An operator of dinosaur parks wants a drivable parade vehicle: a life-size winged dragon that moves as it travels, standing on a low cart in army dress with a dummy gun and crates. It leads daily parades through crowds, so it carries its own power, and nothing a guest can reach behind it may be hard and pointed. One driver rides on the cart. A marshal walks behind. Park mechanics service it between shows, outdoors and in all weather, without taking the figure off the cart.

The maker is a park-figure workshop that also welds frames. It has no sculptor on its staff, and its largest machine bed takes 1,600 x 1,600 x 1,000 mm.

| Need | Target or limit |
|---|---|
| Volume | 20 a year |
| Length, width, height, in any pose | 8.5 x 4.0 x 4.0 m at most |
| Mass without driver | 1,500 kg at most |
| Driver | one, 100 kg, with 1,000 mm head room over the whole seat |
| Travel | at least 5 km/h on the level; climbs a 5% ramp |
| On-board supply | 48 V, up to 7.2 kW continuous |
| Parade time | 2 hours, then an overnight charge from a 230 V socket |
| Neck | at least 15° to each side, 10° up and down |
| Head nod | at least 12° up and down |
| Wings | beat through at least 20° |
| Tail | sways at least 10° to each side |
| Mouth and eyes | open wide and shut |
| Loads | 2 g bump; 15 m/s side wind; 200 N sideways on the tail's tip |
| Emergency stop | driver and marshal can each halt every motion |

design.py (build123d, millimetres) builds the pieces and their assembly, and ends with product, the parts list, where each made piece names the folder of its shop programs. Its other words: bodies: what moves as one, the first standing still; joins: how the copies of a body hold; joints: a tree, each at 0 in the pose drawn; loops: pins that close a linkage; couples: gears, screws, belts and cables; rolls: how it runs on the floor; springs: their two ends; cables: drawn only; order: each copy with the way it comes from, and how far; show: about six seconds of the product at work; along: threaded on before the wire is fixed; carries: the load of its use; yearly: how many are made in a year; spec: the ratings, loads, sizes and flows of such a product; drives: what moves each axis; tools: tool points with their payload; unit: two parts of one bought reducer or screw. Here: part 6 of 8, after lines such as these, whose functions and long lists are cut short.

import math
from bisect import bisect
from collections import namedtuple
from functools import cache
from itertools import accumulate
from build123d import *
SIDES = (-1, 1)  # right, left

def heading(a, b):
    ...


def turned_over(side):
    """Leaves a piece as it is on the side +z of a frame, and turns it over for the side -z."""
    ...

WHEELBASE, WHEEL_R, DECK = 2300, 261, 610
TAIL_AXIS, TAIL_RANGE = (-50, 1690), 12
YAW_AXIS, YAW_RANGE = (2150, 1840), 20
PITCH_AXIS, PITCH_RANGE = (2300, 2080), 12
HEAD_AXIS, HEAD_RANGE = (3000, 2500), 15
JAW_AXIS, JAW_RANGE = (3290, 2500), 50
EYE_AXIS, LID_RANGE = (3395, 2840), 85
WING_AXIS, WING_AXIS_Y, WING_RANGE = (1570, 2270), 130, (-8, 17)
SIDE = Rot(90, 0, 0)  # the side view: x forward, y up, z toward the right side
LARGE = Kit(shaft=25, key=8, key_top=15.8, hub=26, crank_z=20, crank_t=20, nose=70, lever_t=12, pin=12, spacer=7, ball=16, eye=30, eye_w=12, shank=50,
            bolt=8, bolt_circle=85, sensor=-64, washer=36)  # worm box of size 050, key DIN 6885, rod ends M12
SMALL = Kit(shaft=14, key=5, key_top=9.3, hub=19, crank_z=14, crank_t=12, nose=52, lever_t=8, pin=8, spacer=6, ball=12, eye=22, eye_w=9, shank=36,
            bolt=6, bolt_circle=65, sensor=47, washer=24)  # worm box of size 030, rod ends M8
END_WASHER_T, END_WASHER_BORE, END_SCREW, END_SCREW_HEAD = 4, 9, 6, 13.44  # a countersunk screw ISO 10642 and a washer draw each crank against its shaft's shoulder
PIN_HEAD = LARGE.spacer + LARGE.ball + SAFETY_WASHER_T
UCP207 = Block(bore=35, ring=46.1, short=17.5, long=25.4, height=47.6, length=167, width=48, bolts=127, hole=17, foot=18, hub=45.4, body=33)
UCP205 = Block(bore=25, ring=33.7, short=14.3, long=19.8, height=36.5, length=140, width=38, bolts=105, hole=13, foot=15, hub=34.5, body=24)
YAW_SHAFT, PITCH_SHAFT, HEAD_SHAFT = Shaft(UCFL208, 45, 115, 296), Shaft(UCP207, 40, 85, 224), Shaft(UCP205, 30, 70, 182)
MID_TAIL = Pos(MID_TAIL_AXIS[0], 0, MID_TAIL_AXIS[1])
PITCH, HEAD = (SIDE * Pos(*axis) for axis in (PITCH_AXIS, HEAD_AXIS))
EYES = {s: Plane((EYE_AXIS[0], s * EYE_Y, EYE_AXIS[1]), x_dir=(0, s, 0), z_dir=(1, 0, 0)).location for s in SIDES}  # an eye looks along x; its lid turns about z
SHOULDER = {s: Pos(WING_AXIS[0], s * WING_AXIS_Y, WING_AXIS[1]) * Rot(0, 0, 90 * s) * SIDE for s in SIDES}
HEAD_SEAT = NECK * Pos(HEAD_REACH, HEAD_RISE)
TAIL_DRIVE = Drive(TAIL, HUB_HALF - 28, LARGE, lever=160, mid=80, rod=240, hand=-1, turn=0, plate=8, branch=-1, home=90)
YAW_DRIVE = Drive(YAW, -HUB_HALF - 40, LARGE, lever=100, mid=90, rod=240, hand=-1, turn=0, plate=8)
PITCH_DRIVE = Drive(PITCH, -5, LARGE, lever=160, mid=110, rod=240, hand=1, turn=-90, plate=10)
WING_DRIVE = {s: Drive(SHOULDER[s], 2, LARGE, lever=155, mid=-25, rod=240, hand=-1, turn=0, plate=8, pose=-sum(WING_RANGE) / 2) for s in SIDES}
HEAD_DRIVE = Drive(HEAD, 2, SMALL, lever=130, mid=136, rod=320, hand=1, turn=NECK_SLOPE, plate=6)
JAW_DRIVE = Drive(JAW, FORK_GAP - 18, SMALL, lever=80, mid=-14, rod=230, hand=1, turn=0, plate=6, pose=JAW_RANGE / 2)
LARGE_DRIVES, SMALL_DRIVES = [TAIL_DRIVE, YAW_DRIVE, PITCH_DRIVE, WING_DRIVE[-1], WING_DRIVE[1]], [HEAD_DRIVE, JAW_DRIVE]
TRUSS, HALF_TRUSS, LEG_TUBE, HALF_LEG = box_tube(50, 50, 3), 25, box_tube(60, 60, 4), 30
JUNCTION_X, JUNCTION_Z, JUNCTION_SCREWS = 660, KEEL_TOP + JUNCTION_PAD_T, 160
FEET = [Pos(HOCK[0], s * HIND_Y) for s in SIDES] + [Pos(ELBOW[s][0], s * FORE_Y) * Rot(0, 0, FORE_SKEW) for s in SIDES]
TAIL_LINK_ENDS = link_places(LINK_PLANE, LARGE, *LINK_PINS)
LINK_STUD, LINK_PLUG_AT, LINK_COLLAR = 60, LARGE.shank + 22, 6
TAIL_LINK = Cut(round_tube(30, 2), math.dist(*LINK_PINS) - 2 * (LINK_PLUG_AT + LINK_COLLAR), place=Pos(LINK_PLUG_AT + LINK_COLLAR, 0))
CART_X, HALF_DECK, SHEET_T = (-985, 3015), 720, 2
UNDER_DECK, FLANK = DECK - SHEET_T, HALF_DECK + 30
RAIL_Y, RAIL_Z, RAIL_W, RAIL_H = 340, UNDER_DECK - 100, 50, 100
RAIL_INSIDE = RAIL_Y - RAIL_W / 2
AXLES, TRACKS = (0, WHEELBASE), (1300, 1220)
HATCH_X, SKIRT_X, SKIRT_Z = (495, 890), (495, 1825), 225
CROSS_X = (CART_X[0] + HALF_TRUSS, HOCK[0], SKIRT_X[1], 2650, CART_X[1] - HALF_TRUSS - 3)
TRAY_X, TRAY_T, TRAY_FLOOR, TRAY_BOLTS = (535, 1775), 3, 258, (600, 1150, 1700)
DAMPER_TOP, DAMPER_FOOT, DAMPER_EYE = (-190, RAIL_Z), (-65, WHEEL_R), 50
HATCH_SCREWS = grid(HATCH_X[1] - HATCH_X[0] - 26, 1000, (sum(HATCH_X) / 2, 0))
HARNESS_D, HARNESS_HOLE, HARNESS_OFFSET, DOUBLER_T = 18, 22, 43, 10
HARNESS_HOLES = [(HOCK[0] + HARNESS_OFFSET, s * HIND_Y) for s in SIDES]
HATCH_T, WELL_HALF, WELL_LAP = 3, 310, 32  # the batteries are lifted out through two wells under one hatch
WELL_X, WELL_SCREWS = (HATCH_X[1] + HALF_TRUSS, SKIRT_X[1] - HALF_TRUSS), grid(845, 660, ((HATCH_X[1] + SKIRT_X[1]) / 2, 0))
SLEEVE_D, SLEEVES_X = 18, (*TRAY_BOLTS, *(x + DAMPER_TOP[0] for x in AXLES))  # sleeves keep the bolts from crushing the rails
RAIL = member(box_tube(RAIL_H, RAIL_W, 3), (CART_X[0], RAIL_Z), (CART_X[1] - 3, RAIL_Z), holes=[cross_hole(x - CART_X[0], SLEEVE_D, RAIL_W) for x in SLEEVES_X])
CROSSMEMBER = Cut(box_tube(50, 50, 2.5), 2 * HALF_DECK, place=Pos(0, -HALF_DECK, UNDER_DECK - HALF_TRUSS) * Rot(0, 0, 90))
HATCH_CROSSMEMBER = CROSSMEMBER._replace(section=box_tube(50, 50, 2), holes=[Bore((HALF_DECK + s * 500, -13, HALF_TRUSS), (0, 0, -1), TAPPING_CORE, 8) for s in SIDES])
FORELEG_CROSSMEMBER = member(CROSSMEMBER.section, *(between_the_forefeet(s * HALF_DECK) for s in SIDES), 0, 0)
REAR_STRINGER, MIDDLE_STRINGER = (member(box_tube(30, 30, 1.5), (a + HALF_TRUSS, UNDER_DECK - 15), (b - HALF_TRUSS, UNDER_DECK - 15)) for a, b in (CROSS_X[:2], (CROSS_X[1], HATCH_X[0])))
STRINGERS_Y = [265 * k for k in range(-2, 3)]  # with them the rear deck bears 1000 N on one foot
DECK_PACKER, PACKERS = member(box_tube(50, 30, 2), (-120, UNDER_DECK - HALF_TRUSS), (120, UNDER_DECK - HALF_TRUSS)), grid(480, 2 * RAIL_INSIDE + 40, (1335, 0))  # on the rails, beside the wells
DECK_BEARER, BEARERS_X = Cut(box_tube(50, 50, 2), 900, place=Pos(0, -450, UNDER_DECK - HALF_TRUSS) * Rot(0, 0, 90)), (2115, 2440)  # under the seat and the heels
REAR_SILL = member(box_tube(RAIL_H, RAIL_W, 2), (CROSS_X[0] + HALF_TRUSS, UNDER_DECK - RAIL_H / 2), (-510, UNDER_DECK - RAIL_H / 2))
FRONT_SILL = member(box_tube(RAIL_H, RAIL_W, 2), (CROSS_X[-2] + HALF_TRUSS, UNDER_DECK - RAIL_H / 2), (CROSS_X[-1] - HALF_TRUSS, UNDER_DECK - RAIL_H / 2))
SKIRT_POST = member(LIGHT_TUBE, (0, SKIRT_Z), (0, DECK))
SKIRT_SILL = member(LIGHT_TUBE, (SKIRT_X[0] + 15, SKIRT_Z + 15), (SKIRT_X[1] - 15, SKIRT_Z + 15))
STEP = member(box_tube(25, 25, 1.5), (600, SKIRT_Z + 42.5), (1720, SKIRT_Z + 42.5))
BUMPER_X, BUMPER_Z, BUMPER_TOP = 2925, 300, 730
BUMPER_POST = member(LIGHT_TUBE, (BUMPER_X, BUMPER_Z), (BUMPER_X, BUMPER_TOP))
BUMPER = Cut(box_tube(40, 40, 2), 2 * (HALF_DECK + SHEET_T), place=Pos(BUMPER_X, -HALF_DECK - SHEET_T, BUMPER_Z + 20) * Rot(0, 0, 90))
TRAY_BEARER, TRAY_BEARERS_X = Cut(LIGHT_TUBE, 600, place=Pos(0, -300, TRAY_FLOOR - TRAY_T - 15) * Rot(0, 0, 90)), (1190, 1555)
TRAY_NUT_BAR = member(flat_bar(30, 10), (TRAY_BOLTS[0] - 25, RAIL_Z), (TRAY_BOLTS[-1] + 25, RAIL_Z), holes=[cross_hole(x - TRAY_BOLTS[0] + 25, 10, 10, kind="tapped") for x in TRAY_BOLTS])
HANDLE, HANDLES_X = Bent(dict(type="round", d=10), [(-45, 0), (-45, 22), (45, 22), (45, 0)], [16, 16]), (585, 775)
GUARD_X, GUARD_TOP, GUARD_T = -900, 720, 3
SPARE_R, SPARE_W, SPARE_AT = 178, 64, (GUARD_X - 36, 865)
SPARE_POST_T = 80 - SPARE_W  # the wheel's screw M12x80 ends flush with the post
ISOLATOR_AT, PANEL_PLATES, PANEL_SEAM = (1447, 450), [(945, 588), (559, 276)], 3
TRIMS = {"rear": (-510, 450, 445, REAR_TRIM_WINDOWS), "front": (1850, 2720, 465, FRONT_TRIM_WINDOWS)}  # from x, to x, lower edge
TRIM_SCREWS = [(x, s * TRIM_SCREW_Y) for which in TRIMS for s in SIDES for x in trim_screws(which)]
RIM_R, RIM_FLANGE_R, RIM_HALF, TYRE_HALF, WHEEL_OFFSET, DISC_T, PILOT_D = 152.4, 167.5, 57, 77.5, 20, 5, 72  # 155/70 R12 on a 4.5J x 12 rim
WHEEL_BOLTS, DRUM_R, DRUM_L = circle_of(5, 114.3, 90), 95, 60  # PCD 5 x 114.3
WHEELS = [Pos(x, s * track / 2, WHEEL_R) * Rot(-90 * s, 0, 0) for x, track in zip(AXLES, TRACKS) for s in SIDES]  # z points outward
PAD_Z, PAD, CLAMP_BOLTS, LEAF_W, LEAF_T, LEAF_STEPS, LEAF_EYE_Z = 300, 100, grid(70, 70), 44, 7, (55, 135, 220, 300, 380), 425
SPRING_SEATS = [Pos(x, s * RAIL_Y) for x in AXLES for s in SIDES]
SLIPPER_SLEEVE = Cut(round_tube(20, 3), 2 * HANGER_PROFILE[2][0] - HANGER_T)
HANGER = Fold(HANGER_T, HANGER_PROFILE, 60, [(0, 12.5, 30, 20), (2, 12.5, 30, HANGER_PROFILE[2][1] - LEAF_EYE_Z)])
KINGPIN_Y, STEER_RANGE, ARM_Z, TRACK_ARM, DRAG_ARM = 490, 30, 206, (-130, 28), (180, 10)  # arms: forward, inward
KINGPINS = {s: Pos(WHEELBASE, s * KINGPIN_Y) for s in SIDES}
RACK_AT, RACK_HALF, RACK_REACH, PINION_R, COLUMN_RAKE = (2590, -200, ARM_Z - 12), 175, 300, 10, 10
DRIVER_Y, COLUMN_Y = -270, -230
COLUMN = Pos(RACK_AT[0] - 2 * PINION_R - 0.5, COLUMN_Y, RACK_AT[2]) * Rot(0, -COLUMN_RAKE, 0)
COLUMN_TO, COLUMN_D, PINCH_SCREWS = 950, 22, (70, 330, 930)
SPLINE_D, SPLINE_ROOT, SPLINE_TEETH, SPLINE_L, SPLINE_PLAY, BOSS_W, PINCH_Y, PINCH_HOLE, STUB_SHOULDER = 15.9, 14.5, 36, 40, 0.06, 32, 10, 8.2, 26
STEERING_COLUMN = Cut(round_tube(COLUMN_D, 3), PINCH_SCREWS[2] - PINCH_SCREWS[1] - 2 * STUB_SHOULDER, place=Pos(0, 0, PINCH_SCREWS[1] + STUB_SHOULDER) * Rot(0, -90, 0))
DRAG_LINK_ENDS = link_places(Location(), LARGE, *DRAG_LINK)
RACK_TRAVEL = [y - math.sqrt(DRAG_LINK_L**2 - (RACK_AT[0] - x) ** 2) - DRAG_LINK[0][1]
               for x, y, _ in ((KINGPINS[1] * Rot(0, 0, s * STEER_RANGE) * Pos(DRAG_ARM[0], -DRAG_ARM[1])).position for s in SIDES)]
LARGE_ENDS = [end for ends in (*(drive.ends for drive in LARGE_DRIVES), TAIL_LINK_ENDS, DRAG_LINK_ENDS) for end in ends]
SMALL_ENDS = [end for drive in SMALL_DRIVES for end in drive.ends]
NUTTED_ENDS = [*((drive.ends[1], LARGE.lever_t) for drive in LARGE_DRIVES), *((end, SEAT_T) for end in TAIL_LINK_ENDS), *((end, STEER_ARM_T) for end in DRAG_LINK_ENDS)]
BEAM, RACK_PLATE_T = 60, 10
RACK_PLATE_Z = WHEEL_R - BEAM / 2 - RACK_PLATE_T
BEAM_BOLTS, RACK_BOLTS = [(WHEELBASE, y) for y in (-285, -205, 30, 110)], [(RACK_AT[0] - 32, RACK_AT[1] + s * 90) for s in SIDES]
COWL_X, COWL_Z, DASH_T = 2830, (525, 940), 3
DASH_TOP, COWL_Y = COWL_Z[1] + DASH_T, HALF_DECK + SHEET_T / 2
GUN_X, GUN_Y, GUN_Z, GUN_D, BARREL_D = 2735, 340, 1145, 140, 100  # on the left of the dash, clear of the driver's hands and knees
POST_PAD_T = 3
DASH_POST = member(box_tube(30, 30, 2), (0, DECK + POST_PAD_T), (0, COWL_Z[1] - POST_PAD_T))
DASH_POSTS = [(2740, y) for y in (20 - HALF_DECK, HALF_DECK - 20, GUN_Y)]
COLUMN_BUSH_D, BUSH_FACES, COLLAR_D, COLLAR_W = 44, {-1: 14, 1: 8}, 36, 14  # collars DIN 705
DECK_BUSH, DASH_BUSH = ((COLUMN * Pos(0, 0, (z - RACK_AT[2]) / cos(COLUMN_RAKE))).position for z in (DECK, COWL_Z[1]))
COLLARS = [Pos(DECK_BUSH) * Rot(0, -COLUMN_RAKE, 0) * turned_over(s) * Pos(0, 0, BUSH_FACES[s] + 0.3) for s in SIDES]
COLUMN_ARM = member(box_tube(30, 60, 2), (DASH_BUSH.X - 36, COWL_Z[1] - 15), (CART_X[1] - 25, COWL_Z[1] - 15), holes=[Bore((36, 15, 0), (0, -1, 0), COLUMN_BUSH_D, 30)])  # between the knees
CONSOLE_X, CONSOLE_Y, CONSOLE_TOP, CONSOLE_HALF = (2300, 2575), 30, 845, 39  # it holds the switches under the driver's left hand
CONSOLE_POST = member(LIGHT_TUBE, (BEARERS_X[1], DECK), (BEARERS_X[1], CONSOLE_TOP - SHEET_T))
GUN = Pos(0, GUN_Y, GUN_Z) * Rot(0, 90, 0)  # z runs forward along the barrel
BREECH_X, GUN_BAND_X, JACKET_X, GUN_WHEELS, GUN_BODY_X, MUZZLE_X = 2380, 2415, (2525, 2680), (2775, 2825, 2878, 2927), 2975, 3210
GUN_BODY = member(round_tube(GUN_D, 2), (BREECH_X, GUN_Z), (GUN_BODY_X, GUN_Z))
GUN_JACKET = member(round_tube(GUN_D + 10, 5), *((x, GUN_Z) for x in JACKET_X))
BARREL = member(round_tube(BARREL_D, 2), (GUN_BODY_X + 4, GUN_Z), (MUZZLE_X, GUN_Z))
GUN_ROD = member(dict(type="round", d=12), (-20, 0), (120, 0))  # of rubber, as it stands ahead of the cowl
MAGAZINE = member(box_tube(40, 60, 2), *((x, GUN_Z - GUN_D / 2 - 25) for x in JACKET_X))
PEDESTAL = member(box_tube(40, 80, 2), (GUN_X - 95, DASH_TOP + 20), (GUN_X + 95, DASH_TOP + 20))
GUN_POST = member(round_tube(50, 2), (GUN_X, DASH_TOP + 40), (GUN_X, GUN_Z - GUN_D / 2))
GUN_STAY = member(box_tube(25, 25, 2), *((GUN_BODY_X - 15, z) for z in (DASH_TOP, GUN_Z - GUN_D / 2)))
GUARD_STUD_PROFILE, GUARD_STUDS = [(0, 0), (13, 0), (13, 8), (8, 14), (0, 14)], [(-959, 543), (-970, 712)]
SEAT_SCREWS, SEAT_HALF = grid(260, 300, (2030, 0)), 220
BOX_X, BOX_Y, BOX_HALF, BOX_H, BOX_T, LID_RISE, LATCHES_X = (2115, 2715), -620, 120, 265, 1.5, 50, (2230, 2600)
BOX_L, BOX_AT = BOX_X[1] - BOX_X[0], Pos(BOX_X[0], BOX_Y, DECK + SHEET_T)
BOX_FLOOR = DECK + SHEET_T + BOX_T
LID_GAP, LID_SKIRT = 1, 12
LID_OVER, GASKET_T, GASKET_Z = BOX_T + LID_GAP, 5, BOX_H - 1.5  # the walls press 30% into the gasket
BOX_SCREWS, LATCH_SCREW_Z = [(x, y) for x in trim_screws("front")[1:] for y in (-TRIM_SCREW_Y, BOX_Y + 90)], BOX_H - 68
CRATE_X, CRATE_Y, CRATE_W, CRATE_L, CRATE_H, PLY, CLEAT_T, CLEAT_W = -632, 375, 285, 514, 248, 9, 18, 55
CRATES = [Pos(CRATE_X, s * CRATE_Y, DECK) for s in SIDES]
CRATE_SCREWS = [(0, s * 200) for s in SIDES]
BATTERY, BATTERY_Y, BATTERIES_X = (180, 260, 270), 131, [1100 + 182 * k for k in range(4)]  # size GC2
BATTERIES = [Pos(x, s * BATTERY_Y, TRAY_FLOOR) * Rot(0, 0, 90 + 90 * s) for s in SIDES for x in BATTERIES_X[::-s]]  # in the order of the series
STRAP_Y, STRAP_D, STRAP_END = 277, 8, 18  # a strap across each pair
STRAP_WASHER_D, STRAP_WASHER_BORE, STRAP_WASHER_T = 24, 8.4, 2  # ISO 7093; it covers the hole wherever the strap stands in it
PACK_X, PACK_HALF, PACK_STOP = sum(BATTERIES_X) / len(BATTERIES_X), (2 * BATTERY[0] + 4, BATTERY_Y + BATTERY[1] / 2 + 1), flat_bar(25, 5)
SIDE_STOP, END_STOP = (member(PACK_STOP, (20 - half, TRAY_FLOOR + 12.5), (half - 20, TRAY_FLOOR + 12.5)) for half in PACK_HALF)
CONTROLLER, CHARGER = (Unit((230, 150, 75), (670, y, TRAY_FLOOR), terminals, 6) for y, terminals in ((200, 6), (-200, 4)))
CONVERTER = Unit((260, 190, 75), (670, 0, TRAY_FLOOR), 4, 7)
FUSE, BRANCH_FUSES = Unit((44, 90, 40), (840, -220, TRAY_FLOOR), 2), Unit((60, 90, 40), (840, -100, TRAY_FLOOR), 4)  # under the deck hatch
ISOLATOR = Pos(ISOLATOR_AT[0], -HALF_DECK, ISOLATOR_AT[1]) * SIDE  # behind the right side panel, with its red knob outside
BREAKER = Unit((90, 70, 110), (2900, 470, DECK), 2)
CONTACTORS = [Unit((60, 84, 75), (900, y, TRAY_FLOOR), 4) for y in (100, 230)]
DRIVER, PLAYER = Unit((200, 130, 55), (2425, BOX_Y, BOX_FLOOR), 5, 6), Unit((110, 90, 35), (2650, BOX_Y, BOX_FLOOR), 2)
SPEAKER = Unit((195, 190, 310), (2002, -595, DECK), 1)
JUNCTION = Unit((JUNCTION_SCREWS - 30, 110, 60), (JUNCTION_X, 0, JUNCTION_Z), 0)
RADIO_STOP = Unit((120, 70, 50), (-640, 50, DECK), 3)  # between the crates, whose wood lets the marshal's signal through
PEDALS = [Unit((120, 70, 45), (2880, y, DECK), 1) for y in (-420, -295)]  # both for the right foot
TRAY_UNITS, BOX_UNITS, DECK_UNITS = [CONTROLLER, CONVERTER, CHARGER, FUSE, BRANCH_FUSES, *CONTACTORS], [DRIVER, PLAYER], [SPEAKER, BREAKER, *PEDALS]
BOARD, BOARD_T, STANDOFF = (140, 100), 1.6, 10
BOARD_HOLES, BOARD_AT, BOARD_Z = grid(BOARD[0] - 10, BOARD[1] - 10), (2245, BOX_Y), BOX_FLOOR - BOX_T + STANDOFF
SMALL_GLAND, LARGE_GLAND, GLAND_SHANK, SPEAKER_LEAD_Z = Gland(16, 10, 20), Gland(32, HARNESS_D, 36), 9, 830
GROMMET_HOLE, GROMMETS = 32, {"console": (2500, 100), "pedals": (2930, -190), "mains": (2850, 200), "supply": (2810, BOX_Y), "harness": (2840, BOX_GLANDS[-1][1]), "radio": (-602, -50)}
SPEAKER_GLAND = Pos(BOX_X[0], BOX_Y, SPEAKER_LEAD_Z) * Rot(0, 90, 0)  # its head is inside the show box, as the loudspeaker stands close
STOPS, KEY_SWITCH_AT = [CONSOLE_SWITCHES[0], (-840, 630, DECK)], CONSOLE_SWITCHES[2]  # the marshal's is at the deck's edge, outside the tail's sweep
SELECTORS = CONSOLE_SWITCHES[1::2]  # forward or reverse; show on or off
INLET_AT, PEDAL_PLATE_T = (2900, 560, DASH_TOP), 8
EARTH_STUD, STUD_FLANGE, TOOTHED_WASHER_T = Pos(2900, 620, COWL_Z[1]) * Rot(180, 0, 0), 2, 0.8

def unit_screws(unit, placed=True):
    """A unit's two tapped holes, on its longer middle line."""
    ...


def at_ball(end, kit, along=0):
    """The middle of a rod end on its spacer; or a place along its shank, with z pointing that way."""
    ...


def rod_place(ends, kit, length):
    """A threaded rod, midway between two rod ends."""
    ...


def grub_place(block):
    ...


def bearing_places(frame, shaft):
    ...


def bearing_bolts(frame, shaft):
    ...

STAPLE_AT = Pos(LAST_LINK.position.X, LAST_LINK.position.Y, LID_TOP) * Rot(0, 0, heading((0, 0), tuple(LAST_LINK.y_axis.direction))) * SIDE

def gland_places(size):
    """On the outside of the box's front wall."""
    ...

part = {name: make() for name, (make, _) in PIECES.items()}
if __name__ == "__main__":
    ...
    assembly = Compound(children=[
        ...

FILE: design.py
        *[place * part["Pillow block ring"] for frame in (PITCH, SHOULDER[-1], SHOULDER[1]) for place in bearing_places(frame, PITCH_SHAFT)],  # Pillow block ring
        *[place * part["Flange bolt M12x30"] for frame in (PITCH, SHOULDER[-1], SHOULDER[1]) for place in bearing_bolts(frame, PITCH_SHAFT)],  # Flange bolt M12x30
        *[place * grub_place(UCP207) * part["Grub screw"] for frame in (PITCH, SHOULDER[-1], SHOULDER[1]) for place in bearing_places(frame, PITCH_SHAFT)],  # Grub screw
        *[place * part["Small pillow block"] for place in bearing_places(HEAD_SEAT, HEAD_SHAFT)],  # Small pillow block
        *[place * part["Small pillow block ring"] for place in bearing_places(HEAD_SEAT, HEAD_SHAFT)],  # Small pillow block ring
        *[place * part["Flange bolt M10x25"] for place in bearing_bolts(HEAD_SEAT, HEAD_SHAFT)],  # Flange bolt M10x25
        *[place * grub_place(UCP205) * part["Grub screw"] for place in bearing_places(HEAD_SEAT, HEAD_SHAFT)],  # Grub screw
        # gearmotors, cranks and rods
        *[drive.motor * part["Swing motor"] for drive in LARGE_DRIVES[:2]],  # Swing motor
        *[drive.output * part["Swing motor shaft"] for drive in LARGE_DRIVES[:2]],  # Swing motor shaft
        *[drive.motor * part["Lift motor"] for drive in LARGE_DRIVES[2:]],  # Lift motor
        *[drive.output * part["Lift motor shaft"] for drive in LARGE_DRIVES[2:]],  # Lift motor shaft
        HEAD_DRIVE.motor * part["Head motor"],  # Head motor-1
        HEAD_DRIVE.output * part["Head motor shaft"],  # Head motor shaft-1
        JAW_DRIVE.motor * part["Jaw motor"],  # Jaw motor-1
        JAW_DRIVE.output * part["Jaw motor shaft"],  # Jaw motor shaft-1
        *[drive.end_washer * part["End washer"] for drive in LARGE_DRIVES],  # End washer
        *[drive.end_washer * part["Small end washer"] for drive in SMALL_DRIVES],  # Small end washer
        *[drive.end_washer * Pos(0, 0, END_WASHER_T) * part["End screw"] for drive in LARGE_DRIVES + SMALL_DRIVES],  # End screw
        *[drive.sensor * part["Home sensor"] for drive in LARGE_DRIVES + SMALL_DRIVES],  # Home sensor
        *[drive.sensor_nut * part["Sensor nut"] for drive in LARGE_DRIVES + SMALL_DRIVES],  # Sensor nut
        *[drive.crank * part["Crank"] for drive in LARGE_DRIVES],  # Crank
        *[place * part["Screw M8x20"] for drive in LARGE_DRIVES for place in drive.bolts],  # Screw M8x20
        *[at_ball(end, LARGE) * part["Rod end"] for end in LARGE_ENDS],  # Rod end
        *[at_ball(end, LARGE) * part["Rod end ball"] for end in LARGE_ENDS],  # Rod end ball
        *[end * part["Spacer"] for end in LARGE_ENDS],  # Spacer
        *[end * Pos(0, 0, LARGE.spacer + LARGE.ball) * part["Safety washer"] for end in LARGE_ENDS],  # Safety washer
        *[drive.ends[0] * Pos(0, 0, PIN_HEAD) * part["Screw M12x45"] for drive in LARGE_DRIVES],  # Screw M12x45
        *[end * Pos(0, 0, PIN_HEAD) * part["Screw M12x55"] for end, _ in NUTTED_ENDS],  # Screw M12x55
        *[at_ball(end, LARGE, LARGE.shank) * part["Thin nut M12"] for end in LARGE_ENDS],  # Thin nut M12
        *[drive.crank * part["Small crank"] for drive in SMALL_DRIVES],  # Small crank
        *[place * part["Screw M6x16"] for drive in SMALL_DRIVES for place in drive.bolts],  # Screw M6x16
        *[at_ball(end, SMALL) * part["Small rod end"] for end in SMALL_ENDS],  # Small rod end
        *[at_ball(end, SMALL) * part["Small rod end ball"] for end in SMALL_ENDS],  # Small rod end ball
        *[end * part["Small spacer"] for end in SMALL_ENDS],  # Small spacer
        *[end * Pos(0, 0, SMALL.spacer + SMALL.ball) * part["Screw M8x30"] for end in SMALL_ENDS],  # Screw M8x30
        *[at_ball(end, SMALL, SMALL.shank) * part["Thin nut M8"] for end in SMALL_ENDS],  # Thin nut M8
        *[rod_place(drive.ends, LARGE, 180) * part["Rod M12x180"] for drive in LARGE_DRIVES],  # Rod M12x180
        rod_place(DRAG_LINK_ENDS, LARGE, 330) * part["Rod M12x330"],  # Rod M12x330-1
        rod_place(HEAD_DRIVE.ends, SMALL, 275) * part["Rod M8x275"],  # Rod M8x275-1
        rod_place(JAW_DRIVE.ends, SMALL, 185) * part["Rod M8x185"],  # Rod M8x185-1
        at_ball(TAIL_LINK_ENDS[0], LARGE) * TAIL_LINK.place * part["Tail link"],  # Tail link-1
        *[at_ball(end, LARGE, LINK_PLUG_AT) * part["Link plug"] for end in TAIL_LINK_ENDS],  # Link plug
        *[at_ball(end, LARGE, (LARGE.shank + LINK_PLUG_AT + LINK_STUD) / 2) * part["Rod M12x60"] for end in TAIL_LINK_ENDS],  # Rod M12x60
        *[at_ball(end, LARGE, LINK_PLUG_AT - 6) * part["Thin nut M12"] for end in TAIL_LINK_ENDS],  # Thin nut M12
        # chassis
        *[Pos(0, s * RAIL_Y) * SIDE * RAIL.place * part["Rail"] for s in SIDES],  # Rail
        *[Pos(x, 0) * CROSSMEMBER.place * part["Crossmember"] for x in CROSS_X],  # Crossmember
        *[Pos(x, 0) * Rot(0, 0, turn) * HATCH_CROSSMEMBER.place * part["Hatch crossmember"] for x, turn in zip(HATCH_X, (0, 180))],  # Hatch crossmember
        Pos(0, 0, UNDER_DECK - HALF_TRUSS) * FORELEG_CROSSMEMBER.place * part["Foreleg crossmember"],  # Foreleg crossmember-1
        *[Pos(x, 0) * DECK_BEARER.place * part["Deck bearer"] for x in BEARERS_X],  # Deck bearer
        *[Pos(0, y) * SIDE * REAR_STRINGER.place * part["Rear stringer"] for y in STRINGERS_Y],  # Rear stringer
        *[Pos(0, y) * SIDE * MIDDLE_STRINGER.place * part["Middle stringer"] for y in STRINGERS_Y],  # Middle stringer
        *[Pos(*place) * SIDE * DECK_PACKER.place * part["Deck packer"] for place in PACKERS],  # Deck packer
        Pos(0, 0, UNDER_DECK - PEDAL_PLATE_T) * part["Pedal plate"],  # Pedal plate-1
        *[Pos(0, s * (HALF_DECK - RAIL_W / 2)) * SIDE * REAR_SILL.place * part["Rear sill"] for s in SIDES],  # Rear sill
        *[Pos(0, s * (HALF_DECK - RAIL_W / 2)) * SIDE * FRONT_SILL.place * part["Front sill"] for s in SIDES],  # Front sill
        *[seat * Pos(s * LEAF_STEPS[-1] - HANGER.length / 2, 0) * part["Spring hanger"] for seat in SPRING_SEATS for s in SIDES],  # Spring hanger
        *[foot * Pos(0, 0, UNDER_DECK - DOUBLER_T) * Rot(0, 0, turn) * part["Foot doubler"] for foot in FEET for turn in (0, 180)],  # Foot doubler
        Pos(0, 0, UNDER_DECK) * part["Rear deck"],  # Rear deck-1
        Pos(0, 0, UNDER_DECK) * part["Front deck"],  # Front deck-1

        *[Pos(x, s * (FLANK - 15)) * SIDE * SKIRT_POST.place * part["Skirt post"] for s in SIDES for x in SKIRT_X],  # Skirt post
        *[Pos(0, s * (FLANK - 19)) * SIDE * SKIRT_SILL.place * part["Skirt sill"] for s in SIDES],  # Skirt sill
        *[Pos(0, s * (HALF_DECK + SHEET_T / 2) + SHEET_T / 2) * SIDE * part["Side panel"] for s in SIDES],  # Side panel
        *[Pos(0, s * (HALF_DECK + SHEET_T / 2) + SHEET_T / 2) * SIDE * part["Vent panel"] for s in SIDES],  # Vent panel
        *[Pos(x, s * (HALF_DECK + SHEET_T), z) * Rot(-90 * s, 0, 0) * part["Panel plate"] for s in SIDES for x, z in PANEL_PLATES],  # Panel plate
        *[Pos(0, s * (HALF_DECK + SHEET_T + 12.5)) * SIDE * STEP.place * part["Step"] for s in SIDES],  # Step
        Pos(GUARD_X, 0) * Rot(0, 0, 90) * SIDE * part["Rear guard"],  # Rear guard-1
        *[Pos(0, s * (HALF_DECK + 1.5) + 1.5) * SIDE * part["Guard end"] for s in SIDES],  # Guard end
        *[Pos(x, s * (HALF_DECK + 3), z) * Rot(-90 * s, 0, 0) * part["Guard stud"] for s in SIDES for x, z in GUARD_STUDS],  # Guard stud
        Pos(SPARE_AT[0] - SPARE_W / 2 - SPARE_POST_T, 0) * Rot(0, 0, 90) * SIDE * part["Spare wheel post"],  # Spare wheel post-1
        Pos(0, HALF_DECK - 45) * SIDE * part["Lashing rail"],  # Lashing rail-1
        Pos(0, 0, COWL_Z[1]) * Rot(0, 90, 0) * part["Cowl"],  # Cowl-1
        *[Pos(*post) * SIDE * DASH_POST.place * part["Dash post"] for post in DASH_POSTS],  # Dash post
        *[Pos(*post, z) * part["Post pad"] for z in (DECK, COWL_Z[1] - POST_PAD_T) for post in DASH_POSTS],  # Post pad
        Pos(0, 0, COWL_Z[1]) * part["Dash"],  # Dash-1
        Pos(0, COLUMN_Y) * SIDE * COLUMN_ARM.place * part["Column arm"],  # Column arm-1
        Pos(0, COLUMN_Y) * SIDE * COLUMN_ARM.place * Rot(0, -90, 0) * part["Arm cap"],  # Arm cap-1
        Pos(0, CONSOLE_Y) * SIDE * CONSOLE_POST.place * part["Console post"],  # Console post-1
        Pos(CONSOLE_X[0], 0) * part["Console"],  # Console-1
        *[Pos(0, s * (HALF_DECK + SHEET_T + 15)) * SIDE * BUMPER_POST.place * part["Bumper post"] for s in SIDES],  # Bumper post
        BUMPER.place * part["Bumper"],  # Bumper-1
        *[Pos(BUMPER_X, s * (HALF_DECK + SHEET_T + 20) - 20, BUMPER_TOP) * part["Bumper cap"] for s in SIDES],  # Bumper cap
        *[Pos(0, s * (HALF_DECK - 25)) * place * part["Peg"] for s in SIDES for place in (Pos(CART_X[1] + SHEET_T, 0, 765) * Rot(0, 90, 0), Pos(CART_X[1] - 18, 0, DASH_TOP))],  # Peg
        # gun
        Pos(0, GUN_Y) * SIDE * PEDESTAL.place * part["Pedestal"],  # Pedestal-1
        Pos(0, GUN_Y) * SIDE * GUN_POST.place * part["Gun post"],  # Gun post-1
        Pos(0, GUN_Y) * SIDE * GUN_STAY.place * part["Gun stay"],  # Gun stay-1
        Pos(0, GUN_Y) * SIDE * GUN_BODY.place * part["Gun body"],  # Gun body-1
        Pos(0, GUN_Y) * SIDE * GUN_JACKET.place * part["Gun jacket"],  # Gun jacket-1
        Pos(0, GUN_Y) * SIDE * MAGAZINE.place * part["Magazine"],  # Magazine-1
        Pos(0, GUN_Y) * SIDE * BARREL.place * part["Barrel"],  # Barrel-1
        *[GUN * Pos(0, 0, x) * part["Gun wheel"] for x in GUN_WHEELS],  # Gun wheel
        GUN * Pos(0, 0, GUN_BAND_X) * part["Gun band"],  # Gun band-1
        Pos(JACKET_X[0] + 38, GUN_Y - GUN_JACKET.section["d"] / 2, GUN_Z) * SIDE * part["Gun plate"],  # Gun plate-1
        Pos(0, GUN_Y + 2, GUN_Z + GUN_D / 2) * SIDE * part["Gun sight"],  # Gun sight-1
        GUN * Pos(0, 0, GUN_BODY_X) * part["Gun bulkhead"],  # Gun bulkhead-1
        GUN * Pos(0, 0, MUZZLE_X) * part["Muzzle"],  # Muzzle-1
        Pos(MUZZLE_X + 4, GUN_Y, GUN_Z) * GUN_ROD.place * part["Gun rod"],  # Gun rod-1
        Pos(GUN_STAY.place.position.X + 12.5, GUN_Y, GUN_Z - 96) * Rot(0, 90, 0) * part["Gun knob"],  # Gun knob-1
        GUN * Pos(0, 0, BREECH_X) * Rot(180, 0, 0) * part["Gun tail"],  # Gun tail-1
        *[Pos(x, s * RAIL_Y + RAIL_W / 2, RAIL_Z) * SIDE * part["Rail sleeve"] for s in SIDES for x in SLEEVES_X],  # Rail sleeve
        # running gear
        Pos(AXLES[0], 0) * part["Transaxle"],  # Transaxle-1
        *[wheel * Pos(0, 0, WHEEL_OFFSET) * part["Rear hub"] for wheel in WHEELS[:2]],  # Rear hub
        Pos(AXLES[1], 0) * part["Front axle"],  # Front axle-1
        *[wheel * Pos(0, 0, WHEEL_OFFSET) * part["Front hub"] for wheel in WHEELS[2:]],  # Front hub
        KINGPINS[-1] * part["Knuckle right"],  # Knuckle right-1
        KINGPINS[1] * part["Knuckle left"],  # Knuckle left-1
        Pos(WHEELBASE + TRACK_ARM[0], 0, ARM_Z + 12) * part["Track rod"],  # Track rod-1
        *[wheel * part["Tyre"] for wheel in WHEELS],  # Tyre
        *[wheel * part["Rim"] for wheel in WHEELS],  # Rim
        *[wheel * Pos(*bolt, WHEEL_OFFSET + DISC_T) * part["Flange bolt M12x25"] for wheel in WHEELS for bolt in WHEEL_BOLTS],  # Flange bolt M12x25
        *[seat * SIDE * part["Leaf spring"] for seat in SPRING_SEATS],  # Leaf spring
        *[seat * Pos(0, 0, PAD_Z + 4 * LEAF_T) * part["Spring clamp"] for seat in SPRING_SEATS],  # Spring clamp
        *[seat * Pos(*bolt, PAD_Z + 4 * LEAF_T + 10) * part["Screw M10x55"] for seat in SPRING_SEATS for bolt in CLAMP_BOLTS],  # Screw M10x55
        *[seat * Pos(-LEAF_STEPS[-1], -SLIPPER_SLEEVE.length / 2, LEAF_EYE_Z) * Rot(0, 0, 90) * SLIPPER_SLEEVE.place * part["Slipper sleeve"] for seat in SPRING_SEATS],  # Slipper sleeve
        *[Pos(x + end * LEAF_STEPS[-1], s * (RAIL_Y + 30), LEAF_EYE_Z) * Rot(-90 * s, 0, 0) * part["Screw M12x80"] for x in AXLES for s in SIDES for end in SIDES],  # Screw M12x80
        *[Pos(x + end * LEAF_STEPS[-1], s * (RAIL_Y - 30), LEAF_EYE_Z) * Rot(90 * s, 0, 0) * part["Lock nut M12"] for x in AXLES for s in SIDES for end in SIDES],  # Lock nut M12
        *[Pos(x, s * (RAIL_INSIDE - DAMPER_EYE / 2)) * SIDE * Pos(*DAMPER_FOOT) * Rot(0, 0, heading(DAMPER_FOOT, DAMPER_TOP)) * part["Damper"] for x in AXLES for s in SIDES],  # Damper
        *[Pos(x + DAMPER_FOOT[0], s * (RAIL_INSIDE - DAMPER_EYE), DAMPER_FOOT[1]) * Rot(90 * s, 0, 0) * part["Screw M12x70"] for x in AXLES for s in SIDES],  # Screw M12x70
        *[Pos(x + DAMPER_TOP[0], s * (RAIL_INSIDE - DAMPER_EYE), DAMPER_TOP[1]) * Rot(90 * s, 0, 0) * part["Screw M12x120"] for x in AXLES for s in SIDES],  # Screw M12x120
        *[Pos(x + DAMPER_TOP[0], s * (RAIL_INSIDE + RAIL_W), DAMPER_TOP[1]) * Rot(-90 * s, 0, 0) * part["Lock nut M12"] for x in AXLES for s in SIDES],  # Lock nut M12
        *[end * Pos(0, 0, -grip) * Rot(180, 0, 0) * part["Lock nut M12"] for end, grip in NUTTED_ENDS],  # Lock nut M12
        # steering
        Pos(0, 0, RACK_PLATE_Z) * part["Rack plate"],  # Rack plate-1
        Pos(RACK_AT) * part["Rack housing"],  # Rack housing-1
        Pos(RACK_AT) * part["Rack"],  # Rack-1
        COLUMN * part["Pinion"],  # Pinion-1
        *[Pos(*bolt, RACK_PLATE_Z) * Rot(180, 0, 0) * part["Lock screw M10x25"] for bolt in BEAM_BOLTS],  # Lock screw M10x25
        *[Pos(*bolt, RACK_PLATE_Z + RACK_PLATE_T) * part["Lock screw M10x25"] for bolt in RACK_BOLTS],  # Lock screw M10x25
        COLUMN * STEERING_COLUMN.place * part["Steering column"],  # Steering column-1
        *[Pos(at) * part["Column bush"] for at in (DECK_BUSH, DASH_BUSH)],  # Column bush
        COLUMN * part["Steering shaft"],  # Steering shaft-1
        *[place * part["Column collar"] for place in COLLARS],  # Column collar
        *[place * Pos(COLUMN_D / 2 + 6, 0, COLLAR_W / 2) * Rot(0, 90, 0) * part["Grub screw"] for place in COLLARS],  # Grub screw
        COLUMN * Pos(0, 0, COLUMN_TO) * part["Steering wheel"],  # Steering wheel-1
        *[COLUMN * Pos(0, 0, z) * turned_over(way) * part["Spline stub"] for z, way in zip(PINCH_SCREWS[1:], (1, -1))],  # Spline stub
        *[COLUMN * Pos(-BOSS_W / 2, PINCH_Y, z) * Rot(0, -90, 0) * part["Screw M8x45"] for z in PINCH_SCREWS],  # Screw M8x45
        # battery tray
        Pos(TRAY_X[0], 0) * part["Battery tray"],  # Battery tray-1
        *[Pos(0, s * (RAIL_INSIDE - TRAY_T - 5)) * SIDE * TRAY_NUT_BAR.place * part["Tray nut bar"] for s in SIDES],  # Tray nut bar
        *[Pos(x, s * (RAIL_INSIDE + RAIL_W), RAIL_Z) * Rot(-90 * s, 0, 0) * part["Screw M10x65"] for s in SIDES for x in TRAY_BOLTS],  # Screw M10x65
        *[place * part["Battery"] for place in BATTERIES],  # Battery
        *[Pos(x, 0) * Rot(0, 0, 90) * SIDE * part["Battery strap"] for x in BATTERIES_X],  # Battery strap
        *[Pos(x, s * STRAP_Y, TRAY_FLOOR - TRAY_T - STRAP_WASHER_T) * part["Strap washer"] for s in SIDES for x in BATTERIES_X],  # Strap washer
        *[Pos(x, s * STRAP_Y, TRAY_FLOOR - TRAY_T - STRAP_WASHER_T) * Rot(180, 0, 0) * part["Lock nut M8"] for s in SIDES for x in BATTERIES_X],  # Lock nut M8
        *[Pos(x, 0) * TRAY_BEARER.place * part["Tray bearer"] for x in TRAY_BEARERS_X],  # Tray bearer
        *[Pos(PACK_X, 0) * Rot(0, 0, turn) * Pos(0, PACK_HALF[1] + PACK_STOP["h"] / 2) * SIDE * SIDE_STOP.place * part["Side stop"] for turn in (0, 180)],  # Side stop
        *[Pos(PACK_X, 0) * Rot(0, 0, turn) * Pos(0, PACK_HALF[0] + PACK_STOP["h"] / 2) * SIDE * END_STOP.place * part["End stop"] for turn in (90, 270)],  # End stop
        Pos(CONTROLLER.at) * part["Traction controller"],  # Traction controller-1
        Pos(CONVERTER.at) * part["Converter"],  # Converter-1
        Pos(CHARGER.at) * part["Charger"],  # Charger-1
        Pos(FUSE.at) * part["Main fuse"],  # Main fuse-1
        ISOLATOR * part["Isolator"],  # Isolator-1
        ISOLATOR * Pos(0, 0, SHEET_T) * part["Isolator knob"],  # Isolator knob-1
        Pos(BRANCH_FUSES.at) * part["Branch fuses"],  # Branch fuses-1
        Pos(DRIVER.at) * part["Motor driver"],  # Motor driver-1
        Pos(PLAYER.at) * part["Sound player"],  # Sound player-1
        *[Pos(unit.at) * part["Contactor"] for unit in CONTACTORS],  # Contactor
        *[Pos(*screw, unit.at[2] - TRAY_T) * Rot(180, 0, 0) * part["Screw M6x12"] for unit in TRAY_UNITS for screw in unit_screws(unit)],  # Screw M6x12
        *[Pos(*screw, unit.at[2] - BOX_T) * Rot(180, 0, 0) * part["Screw M6x12"] for unit in BOX_UNITS for screw in unit_screws(unit)],  # Screw M6x12
        *[Pos(*screw, unit.at[2] - SHEET_T) * Rot(180, 0, 0) * part["Screw M6x12"] for unit in DECK_UNITS[:-1] for screw in unit_screws(unit)],  # Screw M6x12
        *[Pos(*screw, UNDER_DECK - PEDAL_PLATE_T) * Rot(180, 0, 0) * part["Screw M6x20"] for screw in unit_screws(PEDALS[1])],  # Screw M6x20
        # bodywork and cockpit
        Pos(TRIMS["rear"][0], 0) * part["Rear trim right"],  # Rear trim right-1
        Pos(TRIMS["rear"][0], 0) * part["Rear trim left"],  # Rear trim left-1
        Pos(TRIMS["front"][0], 0) * part["Front trim right"],  # Front trim right-1
        Pos(TRIMS["front"][0], 0) * part["Front trim left"],  # Front trim left-1
        *[Pos(*screw, DECK + SHEET_T) * part["Tapping screw"] for screw in TRIM_SCREWS if screw not in BOX_SCREWS],  # Tapping screw
        Pos(0, 0, UNDER_DECK) * part["Deck hatch"],  # Deck hatch-1
        *[Pos(x, s * (HALF_DECK - 30), UNDER_DECK + HATCH_T) * SIDE * part["Hatch handle"] for s in SIDES for x in HANDLES_X],  # Hatch handle
        *[Pos(*screw, UNDER_DECK + HATCH_T) * part["Tapping screw"] for screw in HATCH_SCREWS],  # Tapping screw
        Pos(CART_X[1] - 3, 0) * Rot(0, 0, 90) * SIDE * part["Kick mat"],  # Kick mat-1
        Pos(0, DRIVER_Y) * part["Seat"],  # Seat-1
        *[Pos(x, DRIVER_Y + y, UNDER_DECK) * Rot(180, 0, 0) * part["Screw M8x16"] for x, y in SEAT_SCREWS],  # Screw M8x16
        Pos(PEDALS[0].at) * part["Accelerator"],  # Accelerator-1
        Pos(PEDALS[1].at) * part["Brake pedal"],  # Brake pedal-1
        Pos(SPEAKER.at) * part["Loudspeaker"],  # Loudspeaker-1
        Pos(INLET_AT) * part["Mains inlet"],  # Mains inlet-1
        Pos(INLET_AT) * Pos(0, 0, -DASH_T) * part["Inlet nut"],  # Inlet nut-1
        Pos(BREAKER.at) * part["Mains breaker"],  # Mains breaker-1
        EARTH_STUD * part["Earth stud"],  # Earth stud-1
        EARTH_STUD * Pos(0, 0, STUD_FLANGE) * part["Toothed washer"],  # Toothed washer-1
        EARTH_STUD * Pos(0, 0, STUD_FLANGE + TOOTHED_WASHER_T) * part["Lock nut M8"],  # Lock nut M8-9
        *[COLUMN * Pos(BOSS_W / 2, PINCH_Y, z) * Rot(0, 90, 0) * part["Lock nut M8"] for z in PINCH_SCREWS],  # Lock nut M8
        *[Pos(at) * part["Stop button"] for at in STOPS],  # Stop button
        Pos(KEY_SWITCH_AT) * part["Key switch"],  # Key switch-1
        *[Pos(at) * part["Selector switch"] for at in SELECTORS],  # Selector switch
        *[Pos(at) * Pos(0, 0, -SHEET_T) * part["Contact block"] for at in (*STOPS, KEY_SWITCH_AT, *SELECTORS)],  # Contact block
        Pos(SPARE_AT[0], 0, SPARE_AT[1]) * Rot(0, 90, 0) * part["Spare wheel"],  # Spare wheel-1
        Pos(SPARE_AT[0] + SPARE_W / 2, 0, SPARE_AT[1]) * Rot(0, 90, 0) * part["Screw M12x80"],  # Screw M12x80-9
        # crates
        *[crate * part["Crate floor"] for crate in CRATES],  # Crate floor
        *[crate * Rot(0, 0, turn) * Pos(0, CRATE_L / 2) * SIDE * part["Crate end"] for crate in CRATES for turn in (0, 180)],  # Crate end
        *[crate * Rot(0, 0, turn + 90) * Pos(0, CRATE_W / 2) * SIDE * part["Crate side"] for crate in CRATES for turn in (0, 180)],  # Crate side
        *[crate * Rot(0, 0, turn) * Pos(s * (CRATE_W - CLEAT_W) / 2, -CRATE_L / 2, CRATE_H / 2) * SIDE * Rot(0, 0, 90) * part["Crate cleat"] for crate in CRATES for turn in (0, 180) for s in SIDES],  # Crate cleat
        *[crate * Rot(0, 0, turn) * Pos(0, -CRATE_L / 2, CRATE_H / 2) * SIDE * part["Crate handle"] for crate in CRATES for turn in (0, 180)],  # Crate handle
        *[crate * Pos(0, 0, CRATE_H - PLY) * part["Crate lid"] for crate in CRATES],  # Crate lid
        *[crate * Pos(0, s * CRATE_L / 3, CRATE_H) * part["Crate batten"] for crate in CRATES for s in SIDES],  # Crate batten
        *[crate * Pos(*screw, -SHEET_T) * Rot(180, 0, 0) * part["Tapping screw"] for crate in CRATES for screw in CRATE_SCREWS],  # Tapping screw
        # show box
        BOX_AT * Pos(0, BOX_HALF - BOX_T) * Rot(0, 0, -90) * part["Show box"],  # Show box-1
        BOX_AT * Pos(-LID_OVER, 0) * part["Box lid"],  # Box lid-1
        BOX_AT * Pos(0, 0, GASKET_Z + GASKET_T) * part["Lid rim"],  # Lid rim-1
        BOX_AT * Pos(0, 0, GASKET_Z) * part["Lid gasket"],  # Lid gasket-1
        STAPLE_AT * part["Staple"],  # Staple-1
        *[BOX_AT * Pos(0, y) * SIDE * part["Box side"] for y in (BOX_T - BOX_HALF, BOX_HALF)],  # Box side
        *[BOX_AT * Pos(x, s * BOX_HALF, (BOX_H - LID_SKIRT) / 2) * Rot(-90 * s, 0, 0) * part["Box rib"] for s in SIDES for x in (18, BOX_L - 18)],  # Box rib
        *[BOX_AT * Pos(x, 0) * Rot(0, 0, 90) * SIDE * part["Lid end"] for x in (-LID_OVER - BOX_T, BOX_L + LID_OVER)],  # Lid end
        *[BOX_AT * Pos(x - BOX_X[0], 0) * Rot(0, 0, turn) * part["Latch"] for turn in (0, 180) for x in LATCHES_X],  # Latch
        *[BOX_AT * Pos(x - BOX_X[0], 0) * Rot(0, 0, turn) * Pos(0, -BOX_HALF - 2.5, LATCH_SCREW_Z) * SIDE * part["Tapping screw"] for turn in (0, 180) for x in LATCHES_X],  # Tapping screw
        *[Pos(*screw, DECK) * part["Box shim"] for screw in BOX_SCREWS if screw not in TRIM_SCREWS],  # Box shim
        *[Pos(*screw, BOX_FLOOR) * part["Tapping screw"] for screw in BOX_SCREWS],  # Tapping screw
        Pos(0, 0, DECK) * part["Battery hatch"],  # Battery hatch-1
        *[Pos(*screw, DECK + HATCH_T) * part["Tapping screw"] for screw in WELL_SCREWS],  # Tapping screw
        *[Pos(*place, DECK) * part["Grommet"] for place in GROMMETS.values()],  # Grommet
        *[place * part["Gland M16"] for place in gland_places(SMALL_GLAND)],  # Gland M16
        *[place * part["Gland M32"] for place in gland_places(LARGE_GLAND)],  # Gland M32
        *[place * Pos(0, 0, -BOX_T) * Rot(180, 0, 0) * part["Gland nut M16"] for place in gland_places(SMALL_GLAND)],  # Gland nut M16
        *[place * Pos(0, 0, -BOX_T) * Rot(180, 0, 0) * part["Gland nut M32"] for place in gland_places(LARGE_GLAND)],  # Gland nut M32
        *[Pos(*BOARD_AT, BOX_FLOOR - BOX_T) * Pos(*hole) * part["Standoff"] for hole in BOARD_HOLES],  # Standoff
        Pos(*BOARD_AT, BOARD_Z) * part["Show board"],  # Show board-1
        *[Pos(*BOARD_AT, BOARD_Z + BOARD_T) * Pos(*hole) * part["Screw M3x6"] for hole in BOARD_HOLES],  # Screw M3x6
        Pos(JUNCTION.at) * part["Junction box"],  # Junction box-1
        *[Pos(JUNCTION.at) * Pos(s * JUNCTION_SCREWS / 2, 0, 4) * part["Screw M6x12"] for s in SIDES],  # Screw M6x12
        Pos(RADIO_STOP.at) * part["Radio stop"],  # Radio stop-1
        *[Pos(*screw, DECK - SHEET_T) * Rot(180, 0, 0) * part["Screw M6x12"] for screw in unit_screws(RADIO_STOP)],  # Screw M6x12
        SPEAKER_GLAND * part["Gland M16"],  # Gland M16-4
        SPEAKER_GLAND * Pos(0, 0, -BOX_T) * Rot(180, 0, 0) * part["Gland nut M16"],  # Gland nut M16-4
        *[Pos(*hole, UNDER_DECK) * part["Harness bush"] for hole in HARNESS_HOLES],  # Harness bush
        Pos(0, 0, 0) * part["Chain"],  # Chain-1
    ])


# ================================================================ product
def named(text):
    """The copies in a list such as "Keel-1, Rail-1..2"."""
    names = []
    for item in text.split(","):
        name, _, numbers = item.strip().rpartition("-")
        first, _, last = numbers.partition("..")
        names += [f"{name}-{k}" for k in range(int(first), int(last or first) + 1)]
    return names


def joined(how, table):
    return [[one, other, how] for ones, others in table.items() for one in named(ones) for other in named(others)]


def put(what, way=None, travel=None, **more):
    step = {"put": [what] if what.startswith("@") else named(what), **more}
    return {**step, "from": list(way), "travel": travel} if way else step


def group(name, *steps):
    return {"group": name, "steps": list(steps)}


def pivot(frame):
    return {"at": list(frame.position), "axis": list(frame.z_axis.direction)}


def hinge(body, on, frame, name=None, **more):
    return {"name": name or body, "type": "hinge", "on": on, "moves": body, **pivot(frame), **more}


# The crank-driven axes. Rated torque in N m and speed in degrees a second are at the joint; the worms lock themselves.
ShowAxis = namedtuple("ShowAxis", "name on moves link drive range motor rated speed")
SHOW_AXES = [
    ShowAxis("tail root", "cart", "tail", "tail", TAIL_DRIVE, (-TAIL_RANGE, TAIL_RANGE), "Swing motor-1", 290, 12),
    ShowAxis("neck yaw", "cart", "neck yoke", "yaw", YAW_DRIVE, (-YAW_RANGE, YAW_RANGE), "Swing motor-2", 180, 15),
    ShowAxis("neck pitch", "neck yoke", "neck", "pitch", PITCH_DRIVE, (-PITCH_RANGE, PITCH_RANGE), "Lift motor-1", 490, 10),
    ShowAxis("right wing", "cart", "right wing", "right wing", WING_DRIVE[-1], WING_RANGE, "Lift motor-2", 640, 13),
    ShowAxis("left wing", "cart", "left wing", "left wing", WING_DRIVE[1], WING_RANGE, "Lift motor-3", 640, 13),
    ShowAxis("head pitch", "neck", "head", "head", HEAD_DRIVE, (-HEAD_RANGE, HEAD_RANGE), "Head motor-1", 90, 20),
    ShowAxis("jaw", "head", "jaw", "jaw", JAW_DRIVE, (-JAW_RANGE, 0), "Jaw motor-1", 24, 60),
]
WHEEL_NAMES = [f"{side} {end} wheel" for end in ("rear", "front") for side in ("right", "left")]
LID_NAMES = ["right eyelid", "left eyelid"]
LIDS_OPEN, LIDS_SHUT = ({name: -s * angle for name, s in zip(LID_NAMES, SIDES)} for angle in (0, LID_RANGE))
TRACK_PINS = {s: KINGPINS[s] * Pos(TRACK_ARM[0], -s * TRACK_ARM[1], ARM_Z + 12) for s in SIDES}

JOINTS = [
    *(hinge(axis.moves, axis.on, axis.drive.joint, axis.name, range=list(axis.range)) for axis in SHOW_AXES),
    hinge("tail end", "tail", MID_TAIL, "mid tail"),
    *(hinge(name, "head", EYES[s], range=sorted((0, -s * LID_RANGE))) for name, s in zip(LID_NAMES, SIDES)),
    hinge("left knuckle", "cart", KINGPINS[1] * Pos(0, 0, WHEEL_R), "steering", range=[-STEER_RANGE, STEER_RANGE], holds_by="hand"),
    hinge("right knuckle", "cart", KINGPINS[-1] * Pos(0, 0, WHEEL_R)),
    *(hinge(name, on, wheel) for name, on, wheel in zip(WHEEL_NAMES, ("cart", "cart", "right knuckle", "left knuckle"), WHEELS)),
    *(hinge(f"{axis.link} crank", axis.on, axis.drive.crank) for axis in SHOW_AXES),
    *(hinge(f"{axis.link} rod", f"{axis.link} crank", at_ball(axis.drive.ends[0], axis.drive.kit)) for axis in SHOW_AXES),
    {**hinge("tail link", "cart", at_ball(TAIL_LINK_ENDS[0], LARGE)), "type": "ball"},
    hinge("track rod", "left knuckle", TRACK_PINS[1]),
    hinge("drag link", "left knuckle", at_ball(DRAG_LINK_ENDS[1], LARGE)),
    {"name": "rack", "type": "slide", "on": "cart", "moves": "rack", "at": list(RACK_AT), "axis": [0, 1, 0], "range": list(RACK_TRAVEL)},
    hinge("steering wheel", "cart", COLUMN),
]
LOOPS = [
    *({"between": [f"{axis.link} rod", axis.moves], **pivot(at_ball(axis.drive.ends[1], axis.drive.kit))} for axis in SHOW_AXES),
    {"between": ["tail link", "tail end"], "type": "ball", **pivot(at_ball(TAIL_LINK_ENDS[1], LARGE))},
    {"between": ["track rod", "right knuckle"], **pivot(TRACK_PINS[-1])},
    {"between": ["drag link", "rack"], **pivot(at_ball(DRAG_LINK_ENDS[0], LARGE))},
]
DRIVES = [
    *({"joint": axis.name, "by": [axis.motor, axis.motor.replace("-", " shaft-")], "rated": axis.rated, "peak": 1.5 * axis.rated, "speed": axis.speed} for axis in SHOW_AXES),
    *({"joint": name, "by": [f"Lid motor-{k}", f"Lid motor shaft-{k}"], "rated": 0.5, "peak": 1, "speed": 360} for k, name in enumerate(LID_NAMES, 1)),
    *({"joint": name, "by": ["Transaxle-1", f"Rear hub-{k}"], "rated": 170, "peak": 450, "speed": 366, "brake": True} for k, name in enumerate(WHEEL_NAMES[:2], 1)),
]
BODIES = {
    "tail": "Tail right-1, Tail left-1, Tail hatch-1, Magnet-8..11, Yaw shaft-1, Hub tube-1, Stop fork-1, Tail lever-1, Tail beam-1, Tail post-1, Fork plate-1..2, Tail hoop A-1..2,"
            "Tail hoop B-1..2, Tail hoop C-1..2, Tail hoop D-1..2, Pivot pin-1, Pin cap-1, Screw M10x20-1, Flange unit ring-1..2, Grub screw-1..2, Rod end ball-2,"
            "Spacer-2, Safety washer-2, Screw M12x55-1, Lock nut M12-13",
    "tail end": "Tail end right-1, Tail end left-1, Tail spike-1..6, Pivot block-1, Tail spine-1, Link lever-1, Tail rod-1, Rod ferrule-1, Bush-1..2, Rod end ball-12,"
                "Spacer-12, Safety washer-12, Screw M12x55-7, Lock nut M12-19",
    "neck yoke": "Collar right-1, Collar left-1, Nape spike-1, Yaw shaft-2, Hub tube-2, Hub cap-1, Yaw lever-1, Yoke plate-1, Yoke cheek-1..2, Pitch table-1, Spring seat-1,"
                 "Spring spigot-1..2, Balance spring-1..2, Flange unit ring-3..4, Grub screw-3..4, Pillow block-1..2, Flange bolt M12x30-9..12, Lift motor-1,"
                 "Home sensor-3, Sensor nut-3, Screw M8x20-9..12, Rod end ball-4, Spacer-4, Safety washer-4, Screw M12x55-2, Lock nut M12-14",
    "neck": "Neck right-1, Neck left-1, Neck flap-1, Nape spike-3, Neck spike-1, Pitch shaft-1, Pitch lever-1, Spring spigot-3..4, Neck beam-1, Spring ear-1..2,"
            "Head table-1, Head motor plate-1, Neck hoop A-1..2, Neck hoop B-1..2, Pillow block ring-1..2, Grub screw-5..6, Small pillow block-1..2,"
            "Flange bolt M10x25-1..4, Head motor-1, Home sensor-6, Sensor nut-6, Rod end ball-6, Spacer-6, Safety washer-6, Screw M12x55-3, Lock nut M12-15, Screw M6x16-1..4",
    "head": "Head right-1, Head left-1, Palate-1, Horn root-1..2, Crown horn-1..2, Cheek horn-1..2, Jaw horn-1..2, Horn-1..2, Tooth-1..18, Head shaft-1,"
            "Head lever-1, Pivot block-2, Skull base-1, Skull post-1, Skull beam-1, Jaw motor plate-1, Lid motor plate-1, Eye bracket-1, Head hoop-1..2, Eye-1..2,"
            "Lid motor-1..2, Screw M3x6-1..8, Bush-3..4, Small pillow block ring-1..2, Grub screw-11..12, Jaw motor-1, Home sensor-7, Sensor nut-7, Screw M6x16-5..8,"
            "Small rod end ball-2, Small spacer-2, Screw M8x30-2",

    "jaw": "Jaw right-1, Jaw left-1, Tongue-1, Small tooth-1..16, Jaw plate-1..2, Jaw tie-1, Jaw beam-1, Pivot pin-2, Pin cap-2, Screw M10x20-2,"
           "Small rod end ball-4, Small spacer-4, Screw M8x30-4",
    "right wing": "Wing pad outer right-1, Wing pad inner right-1, Membrane right-1, Wing claw-1, Finger claw-1..2, Thumb claw-1, Pitch shaft-2, Wing lever-1,"
                  "Leading wing pad outer right-1, Middle wing pad outer right-1, Last wing pad outer right-1,"
                  "Leading wing pad inner right-1, Middle wing pad inner right-1, Last wing pad inner right-1,"
                  "Wing stub right-1, Stub flange-1, Wing flange-1, Arm spar-1, Forearm spar-1, Wrist tube-1, Leading finger root-1, Leading finger-1,"
                  "Middle finger root-1, Middle finger-1, Last finger root-1, Last finger-1, Screw M12x20-17..22, Pillow block ring-3..4, Grub screw-7..8,"
                  "Rod end ball-8, Spacer-8, Safety washer-8, Screw M12x55-4, Lock nut M12-16",
    "left wing": "Wing pad outer left-1, Wing pad inner left-1, Membrane left-1, Wing claw-2, Finger claw-3..4, Thumb claw-2, Pitch shaft-3, Wing lever-2,"
                 "Leading wing pad outer left-1, Middle wing pad outer left-1, Last wing pad outer left-1,"
                 "Leading wing pad inner left-1, Middle wing pad inner left-1, Last wing pad inner left-1,"
                 "Wing stub left-1, Stub flange-2, Wing flange-2, Arm spar-2, Forearm spar-2, Wrist tube-2, Leading finger root-2, Leading finger-2,"
                 "Middle finger root-2, Middle finger-2, Last finger root-2, Last finger-2, Screw M12x20-23..28, Pillow block ring-5..6, Grub screw-9..10,"
                 "Rod end ball-10, Spacer-10, Safety washer-10, Screw M12x55-5, Lock nut M12-17",
    "right eyelid": "Eyelid-1, Lid motor shaft-1, Screw M3x6-9",
    "left eyelid": "Eyelid-2, Lid motor shaft-2, Screw M3x6-10",
    "tail crank": "Swing motor shaft-1, End washer-1, End screw-1, Crank-1, Rod end ball-1, Spacer-1, Safety washer-1, Screw M12x45-1",
    "yaw crank": "Swing motor shaft-2, End washer-2, End screw-2, Crank-2, Rod end ball-3, Spacer-3, Safety washer-3, Screw M12x45-2",
    "pitch crank": "Lift motor shaft-1, End washer-3, End screw-3, Crank-3, Rod end ball-5, Spacer-5, Safety washer-5, Screw M12x45-3",
    "right wing crank": "Lift motor shaft-2, End washer-4, End screw-4, Crank-4, Rod end ball-7, Spacer-7, Safety washer-7, Screw M12x45-4",
    "left wing crank": "Lift motor shaft-3, End washer-5, End screw-5, Crank-5, Rod end ball-9, Spacer-9, Safety washer-9, Screw M12x45-5",
    "head crank": "Head motor shaft-1, Small end washer-1, End screw-6, Small crank-1, Small rod end ball-1, Small spacer-1, Screw M8x30-1",
    "jaw crank": "Jaw motor shaft-1, Small end washer-2, End screw-7, Small crank-2, Small rod end ball-3, Small spacer-3, Screw M8x30-3",
    "tail rod": "Rod end-1..2, Thin nut M12-1..2, Rod M12x180-1",
    "yaw rod": "Rod end-3..4, Thin nut M12-3..4, Rod M12x180-2",
    "pitch rod": "Rod end-5..6, Thin nut M12-5..6, Rod M12x180-3",
    "right wing rod": "Rod end-7..8, Thin nut M12-7..8, Rod M12x180-4",
    "left wing rod": "Rod end-9..10, Thin nut M12-9..10, Rod M12x180-5",
    "tail link": "Rod end-11..12, Thin nut M12-11..12, Thin nut M12-15..16, Tail link-1, Link plug-1..2, Rod M12x60-1..2",
    "drag link": "Rod end-13..14, Thin nut M12-13..14, Rod M12x330-1",
    "rack": "Rod end ball-13, Spacer-13, Safety washer-13, Screw M12x55-8, Lock nut M12-20, Rack-1",
